Hand-over note after the visit to the toy chain

The customer wants a toy shopping trolley for children from three years, to stand beside their play shop, and will take 10,000 a year. The child pushes it round indoors, fills it with play food, and must be able to take the main load out in one go and carry it off. They also want a separate place for small things, and somewhere to write a shopping list and wipe it off.

What it has to do:
- Main load: at least 3 litres and 2 kg.
- Handle 430 to 550 mm above the floor. No more than 460 mm long and 350 mm wide, to pass between the shop's shelves.
- No more than 3.2 kg empty, because children drag it up steps.
- No more than 5 N to push when loaded on a hard, level floor. It must be quiet there and leave no marks.
- A child leans on the handle with 150 N and pulls back with 20 N: it must not tip.
- A child leans in over the edge of the main load with 150 N, or steps on the lower part with 250 N: nothing may break.
- EN 71-1, EN 71-3 and ASTM F963.

It travels in a carton no more than 150 mm thick. A parent finishes it at home with one ordinary hand tool, and must not have to fit the wheels.

The works cost should stay under 25 euros, carton included.

Our maker is a wooden-toy workshop with a small sewing room. There is money for one small mould at most, and the sewing room can't fold cloth across an edge that is already folded.

## Design

**What must lift out, and what must lie flat**

Two demands shape the layout: the main load leaves in one go, and the carton is 150 mm thick. A 3 litre wooden crate, say 200 x 125 x 120 mm, lifts out well. But two sides with their wheels on take nearly 80 mm of the carton, and the crate on top makes 200; beside them it makes the carton 120 mm longer. It also adds about 0.4 kg. A canvas bag folds flat and weighs under 0.2 kg, so I choose a bag.

It hangs from two rods that lie in notches in the trolley's sides. The child reaches through a slot in the cloth, grips each rod and lifts. After 12 mm the rods are free.

The trolley itself has to come apart. I make it from two flat sides, three round bars and thin panels. The bars are the handle and two lower ones, and they hold the sides 220 mm apart. The parent drives six wood screws, three a side. The panels sit in stopped grooves and are shut in by the second side, so they need no fasteners. That saves screws and labour against the 25 euros.

**Keeping the nose down**

A 20 N pull at 487 mm gives 9.7 Nm to lift the front wheels. The obvious place for the handle is above the rear axle. There the lean itself does nothing, and only the trolley's 28 N resists. Even at the longest wheelbase that 460 mm allows, 354 mm with 106 mm wheels, that is 28 x 0.177 = 5 Nm. It tips.

So I bring the handle forward. With a 306 mm wheelbase and the handle 63 mm ahead of the rear axle, the holding moment is 150 x 0.063 + 28 x 0.153 = 13.7 Nm, which resists a pull of 28 N.

The floor panel ends inside both axles, so a straight step on it doesn't tip the trolley either.

**Sides and bars**

Each side has narrow legs and a tall arm running in different directions. Solid wood would have short grain in one of them, so I use plywood, routed on both faces and painted. The pair has about 0.17 m² of face. Going from 12 to 18 mm would add 0.17 x 0.006 x 680 = 0.7 kg and break the mass limit, so it is 12 mm.

The bars are beech dowel, sawn, drilled in a jig and varnished. The handle is 23.5 mm in diameter. The lower bars are 19.5 mm and lie under the floor panel. Should the panel sag onto one and pass it a whole 250 N step, that gives 250 x 220 / 4 / 728 = 19 MPa, which beech carries easily. Bar ends sit 7 mm deep in sockets, which take the shear. Each screw stands off its bar's axis, 5 mm in the handle and 3 mm in the lower bars, so the socket wall stops the bar turning and nobody can wind the screw out by twisting it.

**Floor, bays and list**

Floor, front panel, divider and rear panel are 6 mm plywood, all 229.5 mm long, routed from one stock and varnished. The front bay for small things is 50 mm from face to face. The bag hangs in the bay behind it. The uprights stop the sides racking. On the back of the rear panel I glue a 200 x 150 mm chalkboard of 3 mm MDF, whose smooth face takes chalk paint better than plywood does.

**Wheels that arrive fitted**

A through axle would tie the two sides together and have to be fitted at home. Four stub axles let each side leave the works with its wheels on. Each is a bought M6 sleeve nut, 8 mm outside, passing through wheel, washer and leg. A pan-head screw from inside seats on the sleeve's end, steel on steel, with thread locker. The sleeve is 1 mm longer than the stack, so tightening can't pinch the wheel.

A step on the floor panel loads one wheel most in the front bay, with the foot close to that side. Centred 30 mm from it and 35 mm behind the axle, the foot puts 250 x 271 / 306 x 214 / 268 = 177 N on the wheel, 18 mm out from the leg's middle, or 3.2 Nm. In an 8 x 12 mm bore that gives 177 / 96 + 6 x 3186 / (8 x 144) = 18 MPa at the edge, under a third of what plywood crushes at under a bolt.

The wheels are turned beech, 100 mm across, running directly on the sleeve. Loaded, the trolley weighs 48 N. With friction of 0.35 at 4 mm radius and a wheel radius of 53 mm, the drag is 48 x 0.35 x 4 / 53 = 1.3 N, plus the tyre's rolling loss. Ball bearings would be money wasted. The wheels don't swivel; the child skids the light trolley round.

For quiet and clean floors each wheel has a soft tyre, and this is where the one mould goes. It is TPE, moulded 3 mm under its seat, stretched over the rim and pinched in a deep groove.

**The bag and its rods**

Each rod must bear a child leaning in. With 150 N at the middle and supports 116 mm either side, the moment is 8.7 Nm. An 8 mm dowel would see 173 MPa and snap. At 12 mm it is 51 MPa, about half of beech's strength. Using the full 350 mm width would raise that to 62 MPa for room nobody asked for, so 220 mm between the sides stands.

The rods stay 12 mm thick to their ends, through the notches and into the beech balls glued on them. Ends turned down to 7.9 mm would be the weakest place: with the rod slid 5 mm until a ball meets the rounded edge of its notch, a lean right where they begin, 31 mm from the support, would give 150 x 31 x 201 / 232 / 48.4 = 83 MPa. There average beech would break at roughly 180 N, which leaves little for scatter in the wood. At full thickness the stress there is 83 x (7.9 / 12)³ = 24 MPa. The balls keep the rods in the cloth and limit sideways sliding. Each is glued over 9.9 mm, so the 90 N pull of EN 71-1 gives 90 / (π x 12 x 9.9) = 0.24 MPa.

The body is one die-cut strip of canvas from sleeve to sleeve, with a gusset sewn into each side. Hemming the strip would mean folding across folds, so bought bias tape binds its whole edge and the hand slots.

**Putting it together**

At the works: tyres onto wheels, wheels onto the sides, chalkboard onto the rear panel. The bag's edge is bound flat, then the bag is gusseted, folded and stitched, its hand slots are bound, and the rods go in before the balls are glued on.

At home: screw the three bars to one side, slide in the panels, fit the other side, drive its three screws and drop in the bag. The bars stand 2.5 mm higher than the panels, so they find their chamfered sockets first.

**Against the brief**

- Main load: met, 216 x 125.6 x 138 mm = 3.7 litres against 3. Filled only to the lower edge of the front hand slot, 112 mm up, it still holds 3.0. With 2 kg the cloth may stretch the 5 mm down onto the floor panel, which then helps.
- Lift-out load, separate bay, list: met.
- Handle height: met, 487 mm, between 430 and 550.
- Length and width: met, about 412 mm over the fitted tyres, of 460, and 300 mm over the balls, of 350.
- Mass: about 2.85 kg by estimate; to be weighed.
- Push: about 2 N by estimate; to be tested, as are noise and marks.
- Tipping: met, 28 N against 20. With a bar low between the rear legs, a child could stand on it, hang back and still tip the trolley. One between the front legs would invite the same, so both bars lie 4 mm under the floor panel, where no foot fits on top of them. That leaves the floor panel to take the step and the legs without a tie low down, so both have to be tested.
- Step of 250 N: to be tested on the floor panel, in both bays.
- Lean of 150 N over the load: to be tested. By estimate it gives 51 MPa in a rod's middle, about half of beech's strength, and less towards its ends.
- Carton: met. Each side with wheels is 39 mm thick and the panels stack to 27, so 105 mm, or about 130 with the bars and the bag on top.
- Home assembly: met, six screws and one cross-head screwdriver.
- Standards: the ball pull is worked out; the rest is to be tested. The gap between wheel and side is 1.5 to 2.5 mm, too narrow for a finger.
- One mould: met, the tyre's.
- No cloth folded across a fold: met for the canvas itself, not shown for the tape. Its folded edges have to turn the strip's four square corners, so these must be rounded. The bound edge also bends at the sleeves and the bottom, which the sewing room must try before release.
- Cost: not costed. Before release it has to be priced at 10,000 a year, carton included, against the 25 euros. Captive panels, plain dowels, few sheet thicknesses and plain bearings serve it.

Two compromises remain. Wheel end play is about 0.8 mm after finishing, and the plywood's thickness can shift it by 0.4 either way. And out of the trolley a rod can slide 19 mm each way in its sleeve, so the child has to centre it before the bag drops back in.

design.py (build123d, millimetres) builds the pieces and their assembly, and ends with product, the parts list, where each made piece names the folder of its shop programs. Its other words: bodies: what moves as one, the first standing still; joins: how the copies of a body hold; joints: a tree, each at 0 in the pose drawn; after: joints that move first; loose: taken away before the rest moves; stops: copies that meet at the end of a range; rolls: how it runs on the floor; cables: drawn only; order: each copy with the way it comes from, and how far; show: about six seconds of the product at work; along: threaded on before the wire is fixed; in_place: wound, tied or threaded where it sits; carries: the load of its use; yearly: how many are made in a year; spec: the ratings, loads, sizes and flows of such a product.

FILE: design.py
"""Wooden toy shopping trolley with a lift-out canvas bag."""
from math import cos, radians, sin, sqrt, tan

from build123d import *


# Frames; places on them are (y, z)
CLEAR = 220  # between the frames
FRAME_T = 12
EASE = 1.5  # edge radius of frames and panels
SOCKET_DEPTH, GROOVE_DEPTH = 7, 5  # the bars find their sockets before the panels meet their grooves
LEAD_IN = 1  # at the sockets' mouths
AXLE_Y, AXLE_Z = 153, 51.5
LEG_W, LEG_L, LEG_LEAN = 56, 150, 16
TUB_R, TUB_Z = 97, 218
TUB_Y = (-85, 45)  # centres of nose and tail
DECK = [(70, 300), (70, 350), (30, 350), (-8, 396), (-52, 338), (-100, 338), (-112, 300)]
DECK_R = [0, 0, 15, 30, 20, 18, 0]
ARM_W, ARM_L, ARM_LEAN = 44, 220, 6
BLEND_R, CORNER_R = 40, 4
NOTCH_W, NOTCH_L = 13, 60

# Handle and lower bars
HANDLE_D, HANDLE_AT = 24, (90, 487)  # well ahead of the rear axle, against tipping
BAR_D, BAR_Z = 20, 147  # so close under the floor that no foot fits on top
BAR_Y = (-118, 62)  # under the front bay and under the bag
BAR_L = CLEAR + 2 * SOCKET_DEPTH
BAR_PLAY = 0.5  # in the socket, for paint and swelling
SOCKETS = [(HANDLE_AT, HANDLE_D), *[((y, BAR_Z), BAR_D) for y in BAR_Y]]
SCREW_D, SCREW_L, SCREW_HEAD = 4, 35, 8  # countersunk wood screw
SCREW_HOLE, PILOT_D, PILOT_L = 4.5, 2.8, 33
SCREW_INSET = 7  # from the top of its socket: off the axis, it keys the bar against turning
SCREWS = [(y, z + diameter / 2 - SCREW_INSET) for (y, z), diameter in SOCKETS]

# Panels
PANEL_T = 6
PANEL_L = CLEAR + 2 * GROOVE_DEPTH - 0.5  # so that the bars seat first
GROOVE_W = PANEL_T + 0.6  # play for paint and the plywood's scatter
FLOOR_RUNOUT, UPRIGHT_RUNOUT = 2, 1.5  # of a groove's round end past its panel
FLOOR_Z = 167  # its upper face
FLOOR_Y = (-152, 80)
FLOOR_W = FLOOR_Y[1] - FLOOR_Y[0]
FRONT_Y, FRONT_H = -146, 100
DIVIDER_Y, DIVIDER_H = -90, 131
REAR_Y, REAR_H = 72, 178
UPRIGHTS = [(FRONT_Y, FRONT_H), (DIVIDER_Y, DIVIDER_H), (REAR_Y, REAR_H)]
CHALK_W, CHALK_H, CHALK_T, CHALK_R = 200, 150, 3, 10

# Wheels
WHEEL_D, WHEEL_W, WHEEL_R = 100, 20, 5
WHEEL_BORE = 8.5  # runs on the sleeve nut
RECESS_D, RECESS_DEPTH = 18, 4.5  # for the sleeve nut's head
TYRE_D, TYRE_W, TYRE_R = 2 * AXLE_Z, 5, 1.5
TYRE_SEAT_D, TYRE_STRETCH = 88, 3
TYRE_GROOVE_W = TYRE_W - 0.3  # its walls pinch the tyre
AXLE_D, AXLE_L, AXLE_HEAD, AXLE_HEAD_H = 6, 20, 12, 4.6  # ISO 7045 M6 x 20
SLEEVE_D, SLEEVE_L, SLEEVE_THREAD = 8, 30, 27  # M6 sleeve nut
SLEEVE_HEAD, SLEEVE_HEAD_T, SLEEVE_KEY = 17, 2, 4
AXLE_HOLE = SLEEVE_D  # snug: the sleeve goes right through the leg, which bears it without a clamp
WASHER_D, WASHER_T, WASHER_HOLE = 30, 1.5, 8.4  # M8 penny washer
FRAME_X = CLEAR / 2 + FRAME_T
SLEEVE_X = CLEAR / 2 + SLEEVE_L  # under its head
END_PLAY = SLEEVE_L - FRAME_T - WASHER_T - (WHEEL_W - RECESS_DEPTH)
WHEEL_X = FRAME_X + WASHER_T + (END_PLAY + WHEEL_W) / 2

# Bag
RODS = [(-75, 332), (50, 344)]
BALL_D, BALL_X = 24, 138
ROD_D, ROD_CHAMFER = 12, 0.5  # bears a leaning child, so it is as thick at its ends
BALL_HOLE, BALL_DEPTH = ROD_D + 0.1, 12  # blind hole; room for glue
ROD_L = 2 * (BALL_X - BALL_D / 2 + BALL_DEPTH)
CLOTH = 0.5  # canvas of 250 g/m2, drawn taut and without wrinkles
FOLD_R = CLOTH
BAG_W = 216  # as cut
BAG_Z, BAG_R = 172, FOLD_R + 2 * CLOTH  # underside, and inside radius of the boxed bottom
SEAM_GAP = 0.05
LOOP_R, LOOP_ANGLE = ROD_D / 2 + CLOTH + SEAM_GAP, 27  # the sleeve round a rod, with room for its binding
NECK_R, THREAD_D = 3, 0.8  # where its tail is stitched to the wall
TAIL_L = 45  # from there down past the slot, as its facing
SLOT_W, SLOT_H, SLOT_R, SLOT_DROP = 60, 28, 4, 33  # drop: from the rod to the slot's middle
BINDING = 5
SEAM, HEM_RELIEF = 10, 3  # seam allowance
GUSSET_H = 138
WALL_OFFSET = 2.5 * CLOTH + SEAM_GAP  # from under a rod to the wall's outside; two bindings and a gusset part wall and tail
WALL_Y = (RODS[0][0] - WALL_OFFSET, RODS[1][0] + WALL_OFFSET)
GUSSET_W = WALL_Y[1] - WALL_Y[0] - 4 * CLOTH

ON_BASE = (Align.CENTER, Align.CENTER, Align.MIN)
HANGING = (Align.CENTER, Align.CENTER, Align.MAX)


def sharp_corners(sketch):
    """The vertices at which an outline is not smooth."""
    def smooth(vertex):
        a, b = (e % end for e in sketch.edges() for end in (0, 1) if e @ end == Vector(vertex))
        return a.cross(b).length < 0.01
    return [v for v in sketch.vertices() if not smooth(v)]


def frame_outline():
    with BuildSketch() as outline:
        with BuildLine():  # the deck that carries the bag
            FilletPolyline(DECK, radius=DECK_R, close=True)
        make_face()
        with Locations((sum(TUB_Y) / 2, TUB_Z)):
            SlotCenterToCenter(TUB_Y[1] - TUB_Y[0], 2 * TUB_R)
        with Locations((0, TUB_Z - TUB_R / 2)):  # the rail between the legs
            Rectangle(2 * (AXLE_Y - (TUB_Z - TUB_R - AXLE_Z) * tan(radians(LEG_LEAN))), TUB_R)
        for end in (-1, 1):  # legs
            with Locations(Pos(end * AXLE_Y, AXLE_Z) * Rot(Z=90 + end * LEG_LEAN) * Pos(LEG_L / 2, 0)):
                SlotCenterToCenter(LEG_L, LEG_W)
        with Locations(Pos(HANDLE_AT) * Rot(Z=-90 - ARM_LEAN) * Pos(ARM_L / 2, 0)):
            SlotCenterToCenter(ARM_L, ARM_W)
        fillet([v for v in sharp_corners(outline) if v.X > REAR_Y or v.Y < TUB_Z - TUB_R + 1], BLEND_R)  # back and arch
        with Locations([(y, z - ROD_D / 2 + NOTCH_L / 2) for y, z in RODS]):
            SlotOverall(NOTCH_L, NOTCH_W, rotation=90, mode=Mode.SUBTRACT)
        fillet(sharp_corners(outline), CORNER_R)
    return outline.sketch


def grooves():
    """Centre-line ends of the stopped grooves; the upright ones run into the floor's."""
    short, under = GROOVE_W / 2 - FLOOR_RUNOUT, GROOVE_W / 2 - UPRIGHT_RUNOUT
    level = FLOOR_Z - PANEL_T + GROOVE_W / 2  # the floor lies on its groove's lower wall
    floor = ((FLOOR_Y[0] + short, level), (FLOOR_Y[1] - short, level))
    return [floor] + [((y, level), (y, FLOOR_Z + high - under)) for y, high in UPRIGHTS]


def make_right_frame():
    """The inner face lies on z = 0."""
    with BuildPart() as frame:
        extrude(frame_outline(), FRAME_T)
        fillet(frame.edges().filter_by(Plane.XY), EASE)
        with BuildSketch():
            for start, end in grooves():
                SlotCenterPoint((Vector(start) + Vector(end)) / 2, end, GROOVE_W)
        extrude(amount=GROOVE_DEPTH, mode=Mode.SUBTRACT)
        with BuildSketch():
            for at, diameter in SOCKETS:
                with Locations(at):
                    Circle(diameter / 2)
        extrude(amount=SOCKET_DEPTH, mode=Mode.SUBTRACT)
        chamfer(frame.edges(Select.LAST).group_by(Axis.Z)[0], LEAD_IN)
        with Locations([(*at, FRAME_T) for at in SCREWS]):
            CounterSinkHole(SCREW_HOLE / 2, SCREW_HEAD / 2, counter_sink_angle=90)
        with Locations([(y, AXLE_Z, FRAME_T) for y in (-AXLE_Y, AXLE_Y)]):
            Hole(AXLE_HOLE / 2)
    return frame.part


def make_left_frame():
    return mirror(make_right_frame(), Plane.XY)


def bar(diameter):
    with BuildPart() as dowel:
        Cylinder((diameter - BAR_PLAY) / 2, BAR_L)
        with Locations([(SCREW_INSET - diameter / 2, 0, end * BAR_L / 2) for end in (-1, 1)]):
            Cylinder(PILOT_D / 2, 2 * PILOT_L, mode=Mode.SUBTRACT)
    return dowel.part


def make_handle():
    return bar(HANDLE_D)


def make_lower_bar():
    return bar(BAR_D)


def panel(width):
    with BuildPart() as board:
        Box(PANEL_L, width, PANEL_T, align=ON_BASE)
        fillet(board.edges().filter_by(Plane.XY), EASE)  # on the ends it leads into the grooves
    return board.part


def make_floor():
    return panel(FLOOR_W)


def make_front_panel():
    return panel(FRONT_H)


def make_divider():
    return panel(DIVIDER_H)


def make_rear_panel():
    return panel(REAR_H)


def make_chalkboard():
    with BuildPart() as board:
        with BuildSketch():
            RectangleRounded(CHALK_W, CHALK_H, CHALK_R)
        extrude(amount=CHALK_T)
        fillet(board.edges().group_by(Axis.Z)[-1], EASE)
    return board.part


def make_wheel():
    with BuildPart() as wheel:
        Cylinder(WHEEL_D / 2, WHEEL_W)
        fillet(wheel.edges().filter_by(GeomType.CIRCLE), WHEEL_R)
        with BuildSketch():  # the tyre's groove
            Circle(WHEEL_D / 2)
            Circle(TYRE_SEAT_D / 2, mode=Mode.SUBTRACT)
        extrude(amount=TYRE_GROOVE_W / 2, both=True, mode=Mode.SUBTRACT)
        with Locations((0, 0, WHEEL_W / 2)):
            CounterBoreHole(WHEEL_BORE / 2, RECESS_D / 2, RECESS_DEPTH)
    return wheel.part


def make_tyre():
    with BuildPart() as tyre:  # drawn as moulded; on its seat it grows by TYRE_STRETCH
        Cylinder(TYRE_D / 2, TYRE_W)
        Hole((TYRE_SEAT_D - TYRE_STRETCH) / 2)
        fillet(tyre.edges().filter_by(GeomType.CIRCLE), TYRE_R)
    return tyre.part


def make_rod():
    with BuildPart() as rod:
        Cylinder(ROD_D / 2, ROD_L)
        chamfer(rod.edges().filter_by(GeomType.CIRCLE), ROD_CHAMFER)
    return rod.part


def make_ball():
    with BuildPart() as ball:
        Sphere(BALL_D / 2)
        with Locations((0, 0, BALL_D / 2)):
            Hole(BALL_HOLE / 2, BALL_DEPTH)
    return ball.part


def bag_path(tail=TAIL_L):
    """The cloth's centre line from the front sleeve's tail: its start, heading, and steps of (straight, turn, inside radius)."""
    a, loop, neck = radians(LOOP_ANGLE), LOOP_R + CLOTH / 2, NECK_R + CLOTH / 2
    apart = WALL_OFFSET - CLOTH / 2
    slant = (loop * cos(a) - apart - neck * (1 - cos(a))) / sin(a)
    drop = (loop + neck) * sin(a) + slant * cos(a)
    front, rear = (z - drop - (BAG_Z + CLOTH + BAG_R) for _, z in RODS)
    bottom = WALL_Y[1] - WALL_Y[0] - 2 * (CLOTH + BAG_R)
    sleeve = [(slant, 180 + 2 * LOOP_ANGLE, LOOP_R), (slant, -LOOP_ANGLE, NECK_R)]
    steps = [(tail, -LOOP_ANGLE, NECK_R), *sleeve, (front, 90, BAG_R), (bottom, 90, BAG_R),
             (rear, -LOOP_ANGLE, NECK_R), *sleeve, (tail, 0, 0)]
    return (RODS[0][0] + apart, RODS[0][1] - drop - tail), 90, steps


def folded(start, heading, steps, layers=1):
    """The section of a cloth that follows such steps."""
    with BuildSketch() as section:
        with BuildLine():
            for straight, turn, radius in steps:
                if straight:
                    start = PolarLine(start, straight, heading) @ 1
                if turn:
                    start = JernArc(start, Vector(1, 0).rotate(Axis.Z, heading), radius + CLOTH / 2, turn) @ 1
                    heading += turn
        trace(line_width=layers * CLOTH)
    return section.sketch


def slot(grown):
    """The outline of a finished hand slot, grown all round."""
    return RectangleRounded(SLOT_W + 2 * grown, SLOT_H + 2 * grown, SLOT_R + grown)


def make_bag():
    """One strip from sleeve to sleeve. Each tail lies behind its wall, and the hand slot goes through both."""
    section, hole = folded(*bag_path()), slot(CLOTH)
    with BuildPart() as bag:
        extrude(Plane.YZ * section, BAG_W / 2, both=True)
        with BuildSketch([Plane.XZ.offset(-y) * Pos(0, z - SLOT_DROP) for y, z in RODS]):
            add(hole)
        extrude(amount=2 * WALL_OFFSET, both=True, mode=Mode.SUBTRACT)
    return bag.part


def make_edge_binding():
    """Wraps the strip's cut edge all round; it is sewn on while the strip lies flat."""
    outside, bare, strip = folded(*bag_path(TAIL_L + CLOTH), 3), folded(*bag_path(TAIL_L - BINDING), 4), folded(*bag_path())
    with BuildPart() as binding:
        extrude(Plane.YZ * outside, BAG_W / 2 + CLOTH, both=True)
        extrude(Plane.YZ * bare, BAG_W / 2 - BINDING, both=True, mode=Mode.SUBTRACT)
        extrude(Plane.YZ * strip, BAG_W / 2, both=True, mode=Mode.SUBTRACT)
    return binding.part


def make_slot_binding():
    """Wraps wall and tail together round a hand slot."""
    ring, cloth = slot(BINDING) - slot(0), slot(2 * BINDING) - slot(CLOTH)
    with BuildPart() as binding:
        extrude(ring, WALL_OFFSET + CLOTH, both=True)
        extrude(cloth, WALL_OFFSET, both=True, mode=Mode.SUBTRACT)
    return binding.part


def make_gusset():
    """Lies on z = 0 with its lower edge on y = 0; the hem, and seam allowances that meet in the corners, fold to +z."""
    fold, middle = FOLD_R + CLOTH, CLOTH / 2
    across = folded((middle - GUSSET_W / 2, fold + SEAM), -90, [(SEAM, 90, FOLD_R), (GUSSET_W - 2 * fold, 90, FOLD_R), (SEAM, 0, 0)])
    bottom = folded((fold, middle), 180, [(0, -90, FOLD_R), (SEAM, 0, 0)])
    hem = folded((GUSSET_H - fold, middle), 0, [(0, 180, FOLD_R), (SEAM, 0, 0)])
    with BuildPart() as gusset:  # the allowances, inside the bag, are overlocked
        extrude(Plane.XZ.offset(-fold) * across, GUSSET_H - 2 * fold, dir=(0, 1, 0))
        extrude(Plane.YZ * bottom, GUSSET_W / 2 - fold, both=True)
        extrude(Plane.YZ * hem, GUSSET_W / 2 - HEM_RELIEF, both=True)
    return gusset.part


def cross_recess(top, diameter):
    """The driver's cross in the head of a screw of that diameter."""
    with BuildPart() as recess:
        with BuildSketch(Plane.XY.offset(top)):
            Rectangle(diameter, diameter / 5)
            Rectangle(diameter / 5, diameter)
        extrude(amount=-diameter / 2)
    return recess.part


def make_wood_screw():
    sunk, point = (SCREW_HEAD - SCREW_D) / 2, 1.2 * SCREW_D
    recess = cross_recess(0, SCREW_D * 0.9)
    with BuildPart() as screw:
        with BuildSketch(Plane.XZ):
            Polygon((0, 0), (0, -SCREW_L), (SCREW_D / 2, point - SCREW_L), (SCREW_D / 2, -sunk), (SCREW_HEAD / 2, 0), align=None)
        revolve(axis=Axis.Z)
        add(recess, mode=Mode.SUBTRACT)
    return screw.part


def make_axle_screw():
    recess = cross_recess(AXLE_HEAD_H, AXLE_D)
    with BuildPart() as screw:
        Cylinder(AXLE_HEAD / 2, AXLE_HEAD_H, align=ON_BASE)
        fillet(screw.edges().sort_by(Axis.Z)[-1], 0.6 * AXLE_HEAD_H)
        Cylinder(AXLE_D / 2, AXLE_L, align=HANGING)
        add(recess, mode=Mode.SUBTRACT)
    return screw.part


def make_sleeve_nut():
    """The axle: the screw's head seats on its end, so that leg, washer and wheel are captive but never pinched."""
    with BuildPart() as nut:
        Cylinder(SLEEVE_HEAD / 2, SLEEVE_HEAD_T, align=ON_BASE)
        fillet(nut.edges().sort_by(Axis.Z)[-1], 0.6 * SLEEVE_HEAD_T)
        Cylinder(SLEEVE_D / 2, SLEEVE_L, align=HANGING)
        chamfer(nut.edges().group_by(Axis.Z)[0], 0.3)
        with Locations((0, 0, -SLEEVE_L)):
            Cylinder(AXLE_D / 2, SLEEVE_THREAD, align=ON_BASE, mode=Mode.SUBTRACT)
        with BuildSketch(Plane.XY.offset(SLEEVE_HEAD_T)):
            RegularPolygon(SLEEVE_KEY / 2, 6, major_radius=False)
        extrude(amount=-SLEEVE_KEY, mode=Mode.SUBTRACT)
    return nut.part


def make_washer():
    with BuildPart() as washer:
        Cylinder(WASHER_D / 2, WASHER_T, align=ON_BASE)
        Hole(WASHER_HOLE / 2)
    return washer.part


def outward(side, x, y, z):
    """A place x from the middle on that side, with its z axis pointing away from the trolley."""
    return Location((side * x, y, z), (0, side * 90, 0))


def upright(y, high):
    return Location((0, y + PANEL_T / 2, FLOOR_Z + high / 2), (90, 0, 0))


SIDES = (-1, 1)
AXLES = [(side, y) for side in SIDES for y in (-AXLE_Y, AXLE_Y)]
WHEELS = ["front left wheel", "rear left wheel", "front right wheel", "rear right wheel"]

if __name__ == "__main__":
    lower_bar, wood_screw, wheel, tyre = make_lower_bar(), make_wood_screw(), make_wheel(), make_tyre()
    axle_screw, washer, sleeve_nut = make_axle_screw(), make_washer(), make_sleeve_nut()
    rod, ball, gusset, slot_binding = make_rod(), make_ball(), make_gusset(), make_slot_binding()
    assembly = Compound(children=[
        Location(Plane.YZ.offset(-CLEAR / 2)) * make_left_frame(),  # Left frame-1
        Location(Plane.YZ.offset(CLEAR / 2)) * make_right_frame(),  # Right frame-1
        outward(1, 0, *HANDLE_AT) * make_handle(),  # Handle-1
        *[outward(1, 0, y, BAR_Z) * lower_bar for y in BAR_Y],  # Lower bar
        *[outward(side, FRAME_X, *at) * wood_screw for side in SIDES for at in SCREWS],  # Wood screw
        Location((0, sum(FLOOR_Y) / 2, FLOOR_Z - PANEL_T)) * make_floor(),  # Floor-1
        upright(FRONT_Y, FRONT_H) * make_front_panel(),  # Front panel-1
        upright(DIVIDER_Y, DIVIDER_H) * make_divider(),  # Divider-1
        upright(REAR_Y, REAR_H) * make_rear_panel(),  # Rear panel-1
        upright(REAR_Y, REAR_H) * Rot(X=180) * make_chalkboard(),  # Chalkboard-1
        *[outward(side, WHEEL_X, y, AXLE_Z) * wheel for side, y in AXLES],  # Wheel
        *[outward(side, WHEEL_X, y, AXLE_Z) * tyre for side, y in AXLES],  # Tyre
        *[outward(side, FRAME_X, y, AXLE_Z) * washer for side, y in AXLES],  # Washer
        *[outward(side, SLEEVE_X, y, AXLE_Z) * sleeve_nut for side, y in AXLES],  # Sleeve nut
        *[outward(-side, -CLEAR / 2, y, AXLE_Z) * axle_screw for side, y in AXLES],  # Axle screw
        Location() * make_bag(),  # Bag-1
        Location() * make_edge_binding(),  # Edge binding-1
        *[Location((0, y, z - SLOT_DROP), (90, 0, 0)) * slot_binding for y, z in RODS],  # Slot binding
        *[Location((side * (BAG_W / 2 + 2 * CLOTH), sum(WALL_Y) / 2, BAG_Z + 2 * CLOTH), (90, -side * 90, 0)) * gusset for side in SIDES],  # Gusset
        *[outward(1, 0, y, z) * rod for y, z in RODS],  # Bag rod
        *[outward(-side, -BALL_X, y, z) * ball for y, z in RODS for side in SIDES],  # Ball
    ])


def copies(name, *numbers):
    return [f"{name}-{n}" for n in numbers]


def put(names, way, travel):
    return {"put": names, "from": way, "travel": travel}


def frame_group(name, side, numbers):
    """A frame with its two wheels, as it leaves the factory."""
    out, inside = [side, 0, 0], [-side, 0, 0]
    return {"group": name, "steps": [
        {"put": [f"{name}-1"]},
        put(copies("Washer", *numbers), out, 20),
        *[put([f"@{WHEELS[n - 1]}"], out, 40) for n in numbers],
        put(copies("Sleeve nut", *numbers), out, 40),
        put(copies("Axle screw", *numbers), inside, 40)]}


LEFT, RIGHT, FRONT, BACK, UP, DOWN = [-1, 0, 0], [1, 0, 0], [0, -1, 0], [0, 1, 0], [0, 0, 1], [0, 0, -1]
HANGERS = ["front rod", "rear rod"]
BAG_LIFT = 200
ROD_PLAY = BALL_X - sqrt(BALL_D ** 2 / 4 - (LOOP_R - CLOTH) ** 2) - BAG_W / 2 - CLOTH  # in its sleeve, until a ball meets the binding

product = {
    "name": "Toy shopping trolley",
    "yearly": 10000,
    "pieces": {
        "Left frame": {"folder": "left_frame", "material": "plywood", "finish": "#f4f1e8 paint"},
        "Right frame": {"folder": "right_frame", "material": "plywood", "finish": "#f4f1e8 paint"},
        "Handle": {"folder": "handle", "material": "beech", "finish": "beech"},
        "Lower bar": {"folder": "lower_bar", "material": "beech", "finish": "beech"},
        "Floor": {"folder": "floor", "material": "plywood", "finish": "plywood"},
        "Front panel": {"folder": "front_panel", "material": "plywood", "finish": "plywood"},
        "Divider": {"folder": "divider", "material": "plywood", "finish": "plywood"},
        "Rear panel": {"folder": "rear_panel", "material": "plywood", "finish": "plywood"},
        "Chalkboard": {"folder": "chalkboard", "material": "MDF", "finish": "black paint"},
        "Wheel": {"folder": "wheel", "material": "beech", "finish": "beech"},
        "Tyre": {"folder": "tyre", "material": "TPE", "finish": "#efe4c6 plastic"},
        "Bag": {"folder": "bag", "material": "fabric", "finish": "#e4d5b9 fabric"},
        "Gusset": {"folder": "gusset", "material": "fabric", "finish": "#e4d5b9 fabric"},
        "Bag rod": {"folder": "bag_rod", "material": "beech", "finish": "beech"},
        "Ball": {"folder": "ball", "material": "beech", "finish": "beech"},
        "Edge binding": {"bought": "cotton bias binding tape 12 mm, folded edges, cut to 1.7 m", "material": "fabric", "finish": "#e4d5b9 fabric", "grams": 5},
        "Slot binding": {"bought": "cotton bias binding tape 12 mm, folded edges, cut to 0.2 m", "material": "fabric", "finish": "#e4d5b9 fabric", "grams": 0.6},
        "Wood screw": {"bought": f"WOOD {SCREW_D}x{SCREW_L}"},
        "Axle screw": {"bought": f"ISO7045 M{AXLE_D}x{AXLE_L}"},
        "Washer": {"bought": "large or penny washer M8, 30 x 1.5, zinc steel", "material": "mild steel", "finish": "zinc steel", "grams": 7.7},
        "Sleeve nut": {"bought": "sleeve nut M6 x 30, flat head 17, hexagon socket 4, steel", "material": "mild steel S235", "finish": "zinc steel", "grams": 10.2,
                       "threads": [{"male": False, "d": AXLE_D, "pitch": 1, "from": [0, 0, -SLEEVE_L], "to": [0, 0, SLEEVE_THREAD - SLEEVE_L]}]},
    },
    "bodies": {
        "frame": ["Left frame-1", "Right frame-1"],
        **{name: [f"Wheel-{n}", f"Tyre-{n}"] for n, name in enumerate(WHEELS, 1)},
        "bag": ["Bag-1", "Edge binding-1", *copies("Slot binding", 1, 2), *copies("Gusset", 1, 2)],
        **{name: [f"Bag rod-{n}", *copies("Ball", 2 * n - 1, 2 * n)] for n, name in enumerate(HANGERS, 1)},
    },

    "joins": [
        ["Chalkboard-1", "Rear panel-1", "glue"],
        *[[f"Tyre-{n}", f"Wheel-{n}", "press"] for n in (1, 2, 3, 4)],  # stretched over the rim into its groove
        *[[f"Axle screw-{n}", f"Sleeve nut-{n}", "glue"] for n in (1, 2, 3, 4)],  # thread locker
        *[[name, "Bag-1", "sew"] for name in ("Edge binding-1", *copies("Slot binding", 1, 2))],
        *[[name, "Edge binding-1", "sew"] for name in copies("Gusset", 1, 2)],  # through binding and wall
        *[[f"Ball-{n}", f"Bag rod-{(n + 1) // 2}", "glue"] for n in (1, 2, 3, 4)],
    ],
    "joints": [
        *[{"name": name, "type": "hinge", "on": "frame", "moves": name, "at": [side * WHEEL_X, y, AXLE_Z], "axis": RIGHT}
          for name, (side, y) in zip(WHEELS, AXLES)],
        {"name": "lift", "type": "slide", "on": "frame", "moves": "bag", "at": [0, *RODS[0]], "axis": UP, "range": [0, BAG_LIFT], "loose": True},
        # A rod also turns in its sleeve, and slides a little while it hangs, until a ball meets a frame
        *[{"name": name, "type": "slide", "on": "bag", "moves": name, "at": [0, *at], "axis": RIGHT,
           "range": [-ROD_PLAY, ROD_PLAY], "after": {"lift": BAG_LIFT}} for name, at in zip(HANGERS, RODS)],
    ],
    "stops": [{"joint": name, "at": -side * ROD_PLAY, "between": [f"Ball-{n}", "Edge binding-1"]}
              for name, balls in zip(HANGERS, ((1, 2), (3, 4))) for side, n in zip(SIDES, balls)],
    # The seam that closes each sleeve runs right across, through wall and tail; its thread shows on both faces
    "cables": [{"d": THREAD_D, "finish": "#cdb994 fabric",
                "through": [["bag", [side * BAG_W / 2, y + face * WALL_OFFSET, z - SLOT_DROP + SLOT_H / 2 + BINDING], RIGHT] for side in SIDES]}
               for y, z in RODS for face in SIDES],
    "rolls": {"along": FRONT, "wheels": [[name, f"Tyre-{n}"] for n, name in enumerate(WHEELS, 1)]},
    "order": [
        *[{"group": name, "steps": [{"put": [f"Wheel-{n}"]}, put([f"Tyre-{n}"], RIGHT, 30)]} for n, name in enumerate(WHEELS, 1)],
        frame_group("Left frame", -1, (1, 2)),
        frame_group("Right frame", 1, (3, 4)),
        {"group": "back", "steps": [{"put": ["Rear panel-1"]}, put(["Chalkboard-1"], BACK, 20)]},
        {"group": "bag", "steps": [
            {"put": ["Bag-1"]},
            {"put": ["Edge binding-1"], "in_place": "wound"},  # tape is folded round the edge as it is sewn
            put(["Gusset-1"], LEFT, 30), put(["Gusset-2"], RIGHT, 30),
            {"put": copies("Slot binding", 1, 2), "in_place": "wound"},
            put(copies("Bag rod", 1, 2), RIGHT, ROD_L),
            put(copies("Ball", 1, 3), LEFT, 30), put(copies("Ball", 2, 4), RIGHT, 30)]},
        {"put": ["@Left frame"]},
        put(["Handle-1", *copies("Lower bar", 1, 2)], RIGHT, 30),
        put(copies("Wood screw", 1, 2, 3), LEFT, 50),
        put(["Floor-1"], RIGHT, PANEL_L),
        put(["Front panel-1", "Divider-1"], RIGHT, PANEL_L),
        put(["@back"], RIGHT, PANEL_L),
        put(["@Right frame"], RIGHT, 30),
        put(copies("Wood screw", 4, 5, 6), RIGHT, 50),
        put(["@bag"], UP, BAG_LIFT),
    ],
    "show": [
        {"move": {"roll": 300}, "seconds": 2},
        {"move": {"lift": BAG_LIFT}, "seconds": 1.5},
        {"move": {"lift": 0}, "seconds": 1.2},
        {"move": {"roll": 0}, "seconds": 1.5},
    ],
    "carries": [{"on": ["Bag-1"], "newtons": 20},  # 2 kg of shopping
                {"on": ["Floor-1"], "newtons": 30}],
    "spec": {"size": [300, 410, 510], "loads": [
        {"on": "Handle-1", "newtons": 150, "way": DOWN},  # a child leans on it
        {"on": "Floor-1", "newtons": 250, "way": DOWN, "at": [0, BAR_Y[0], FLOOR_Z]},  # a child steps into the front bay
        {"on": "Bag rod-1", "newtons": 150, "way": DOWN, "at": [0, *RODS[0]]},  # a child leans on it to reach in
        {"on": "Ball-2", "newtons": 90, "way": RIGHT},  # EN 71-1 pull
        {"on": "Front panel-1", "newtons": 110, "way": BACK}]},  # EN 71-1 push
}
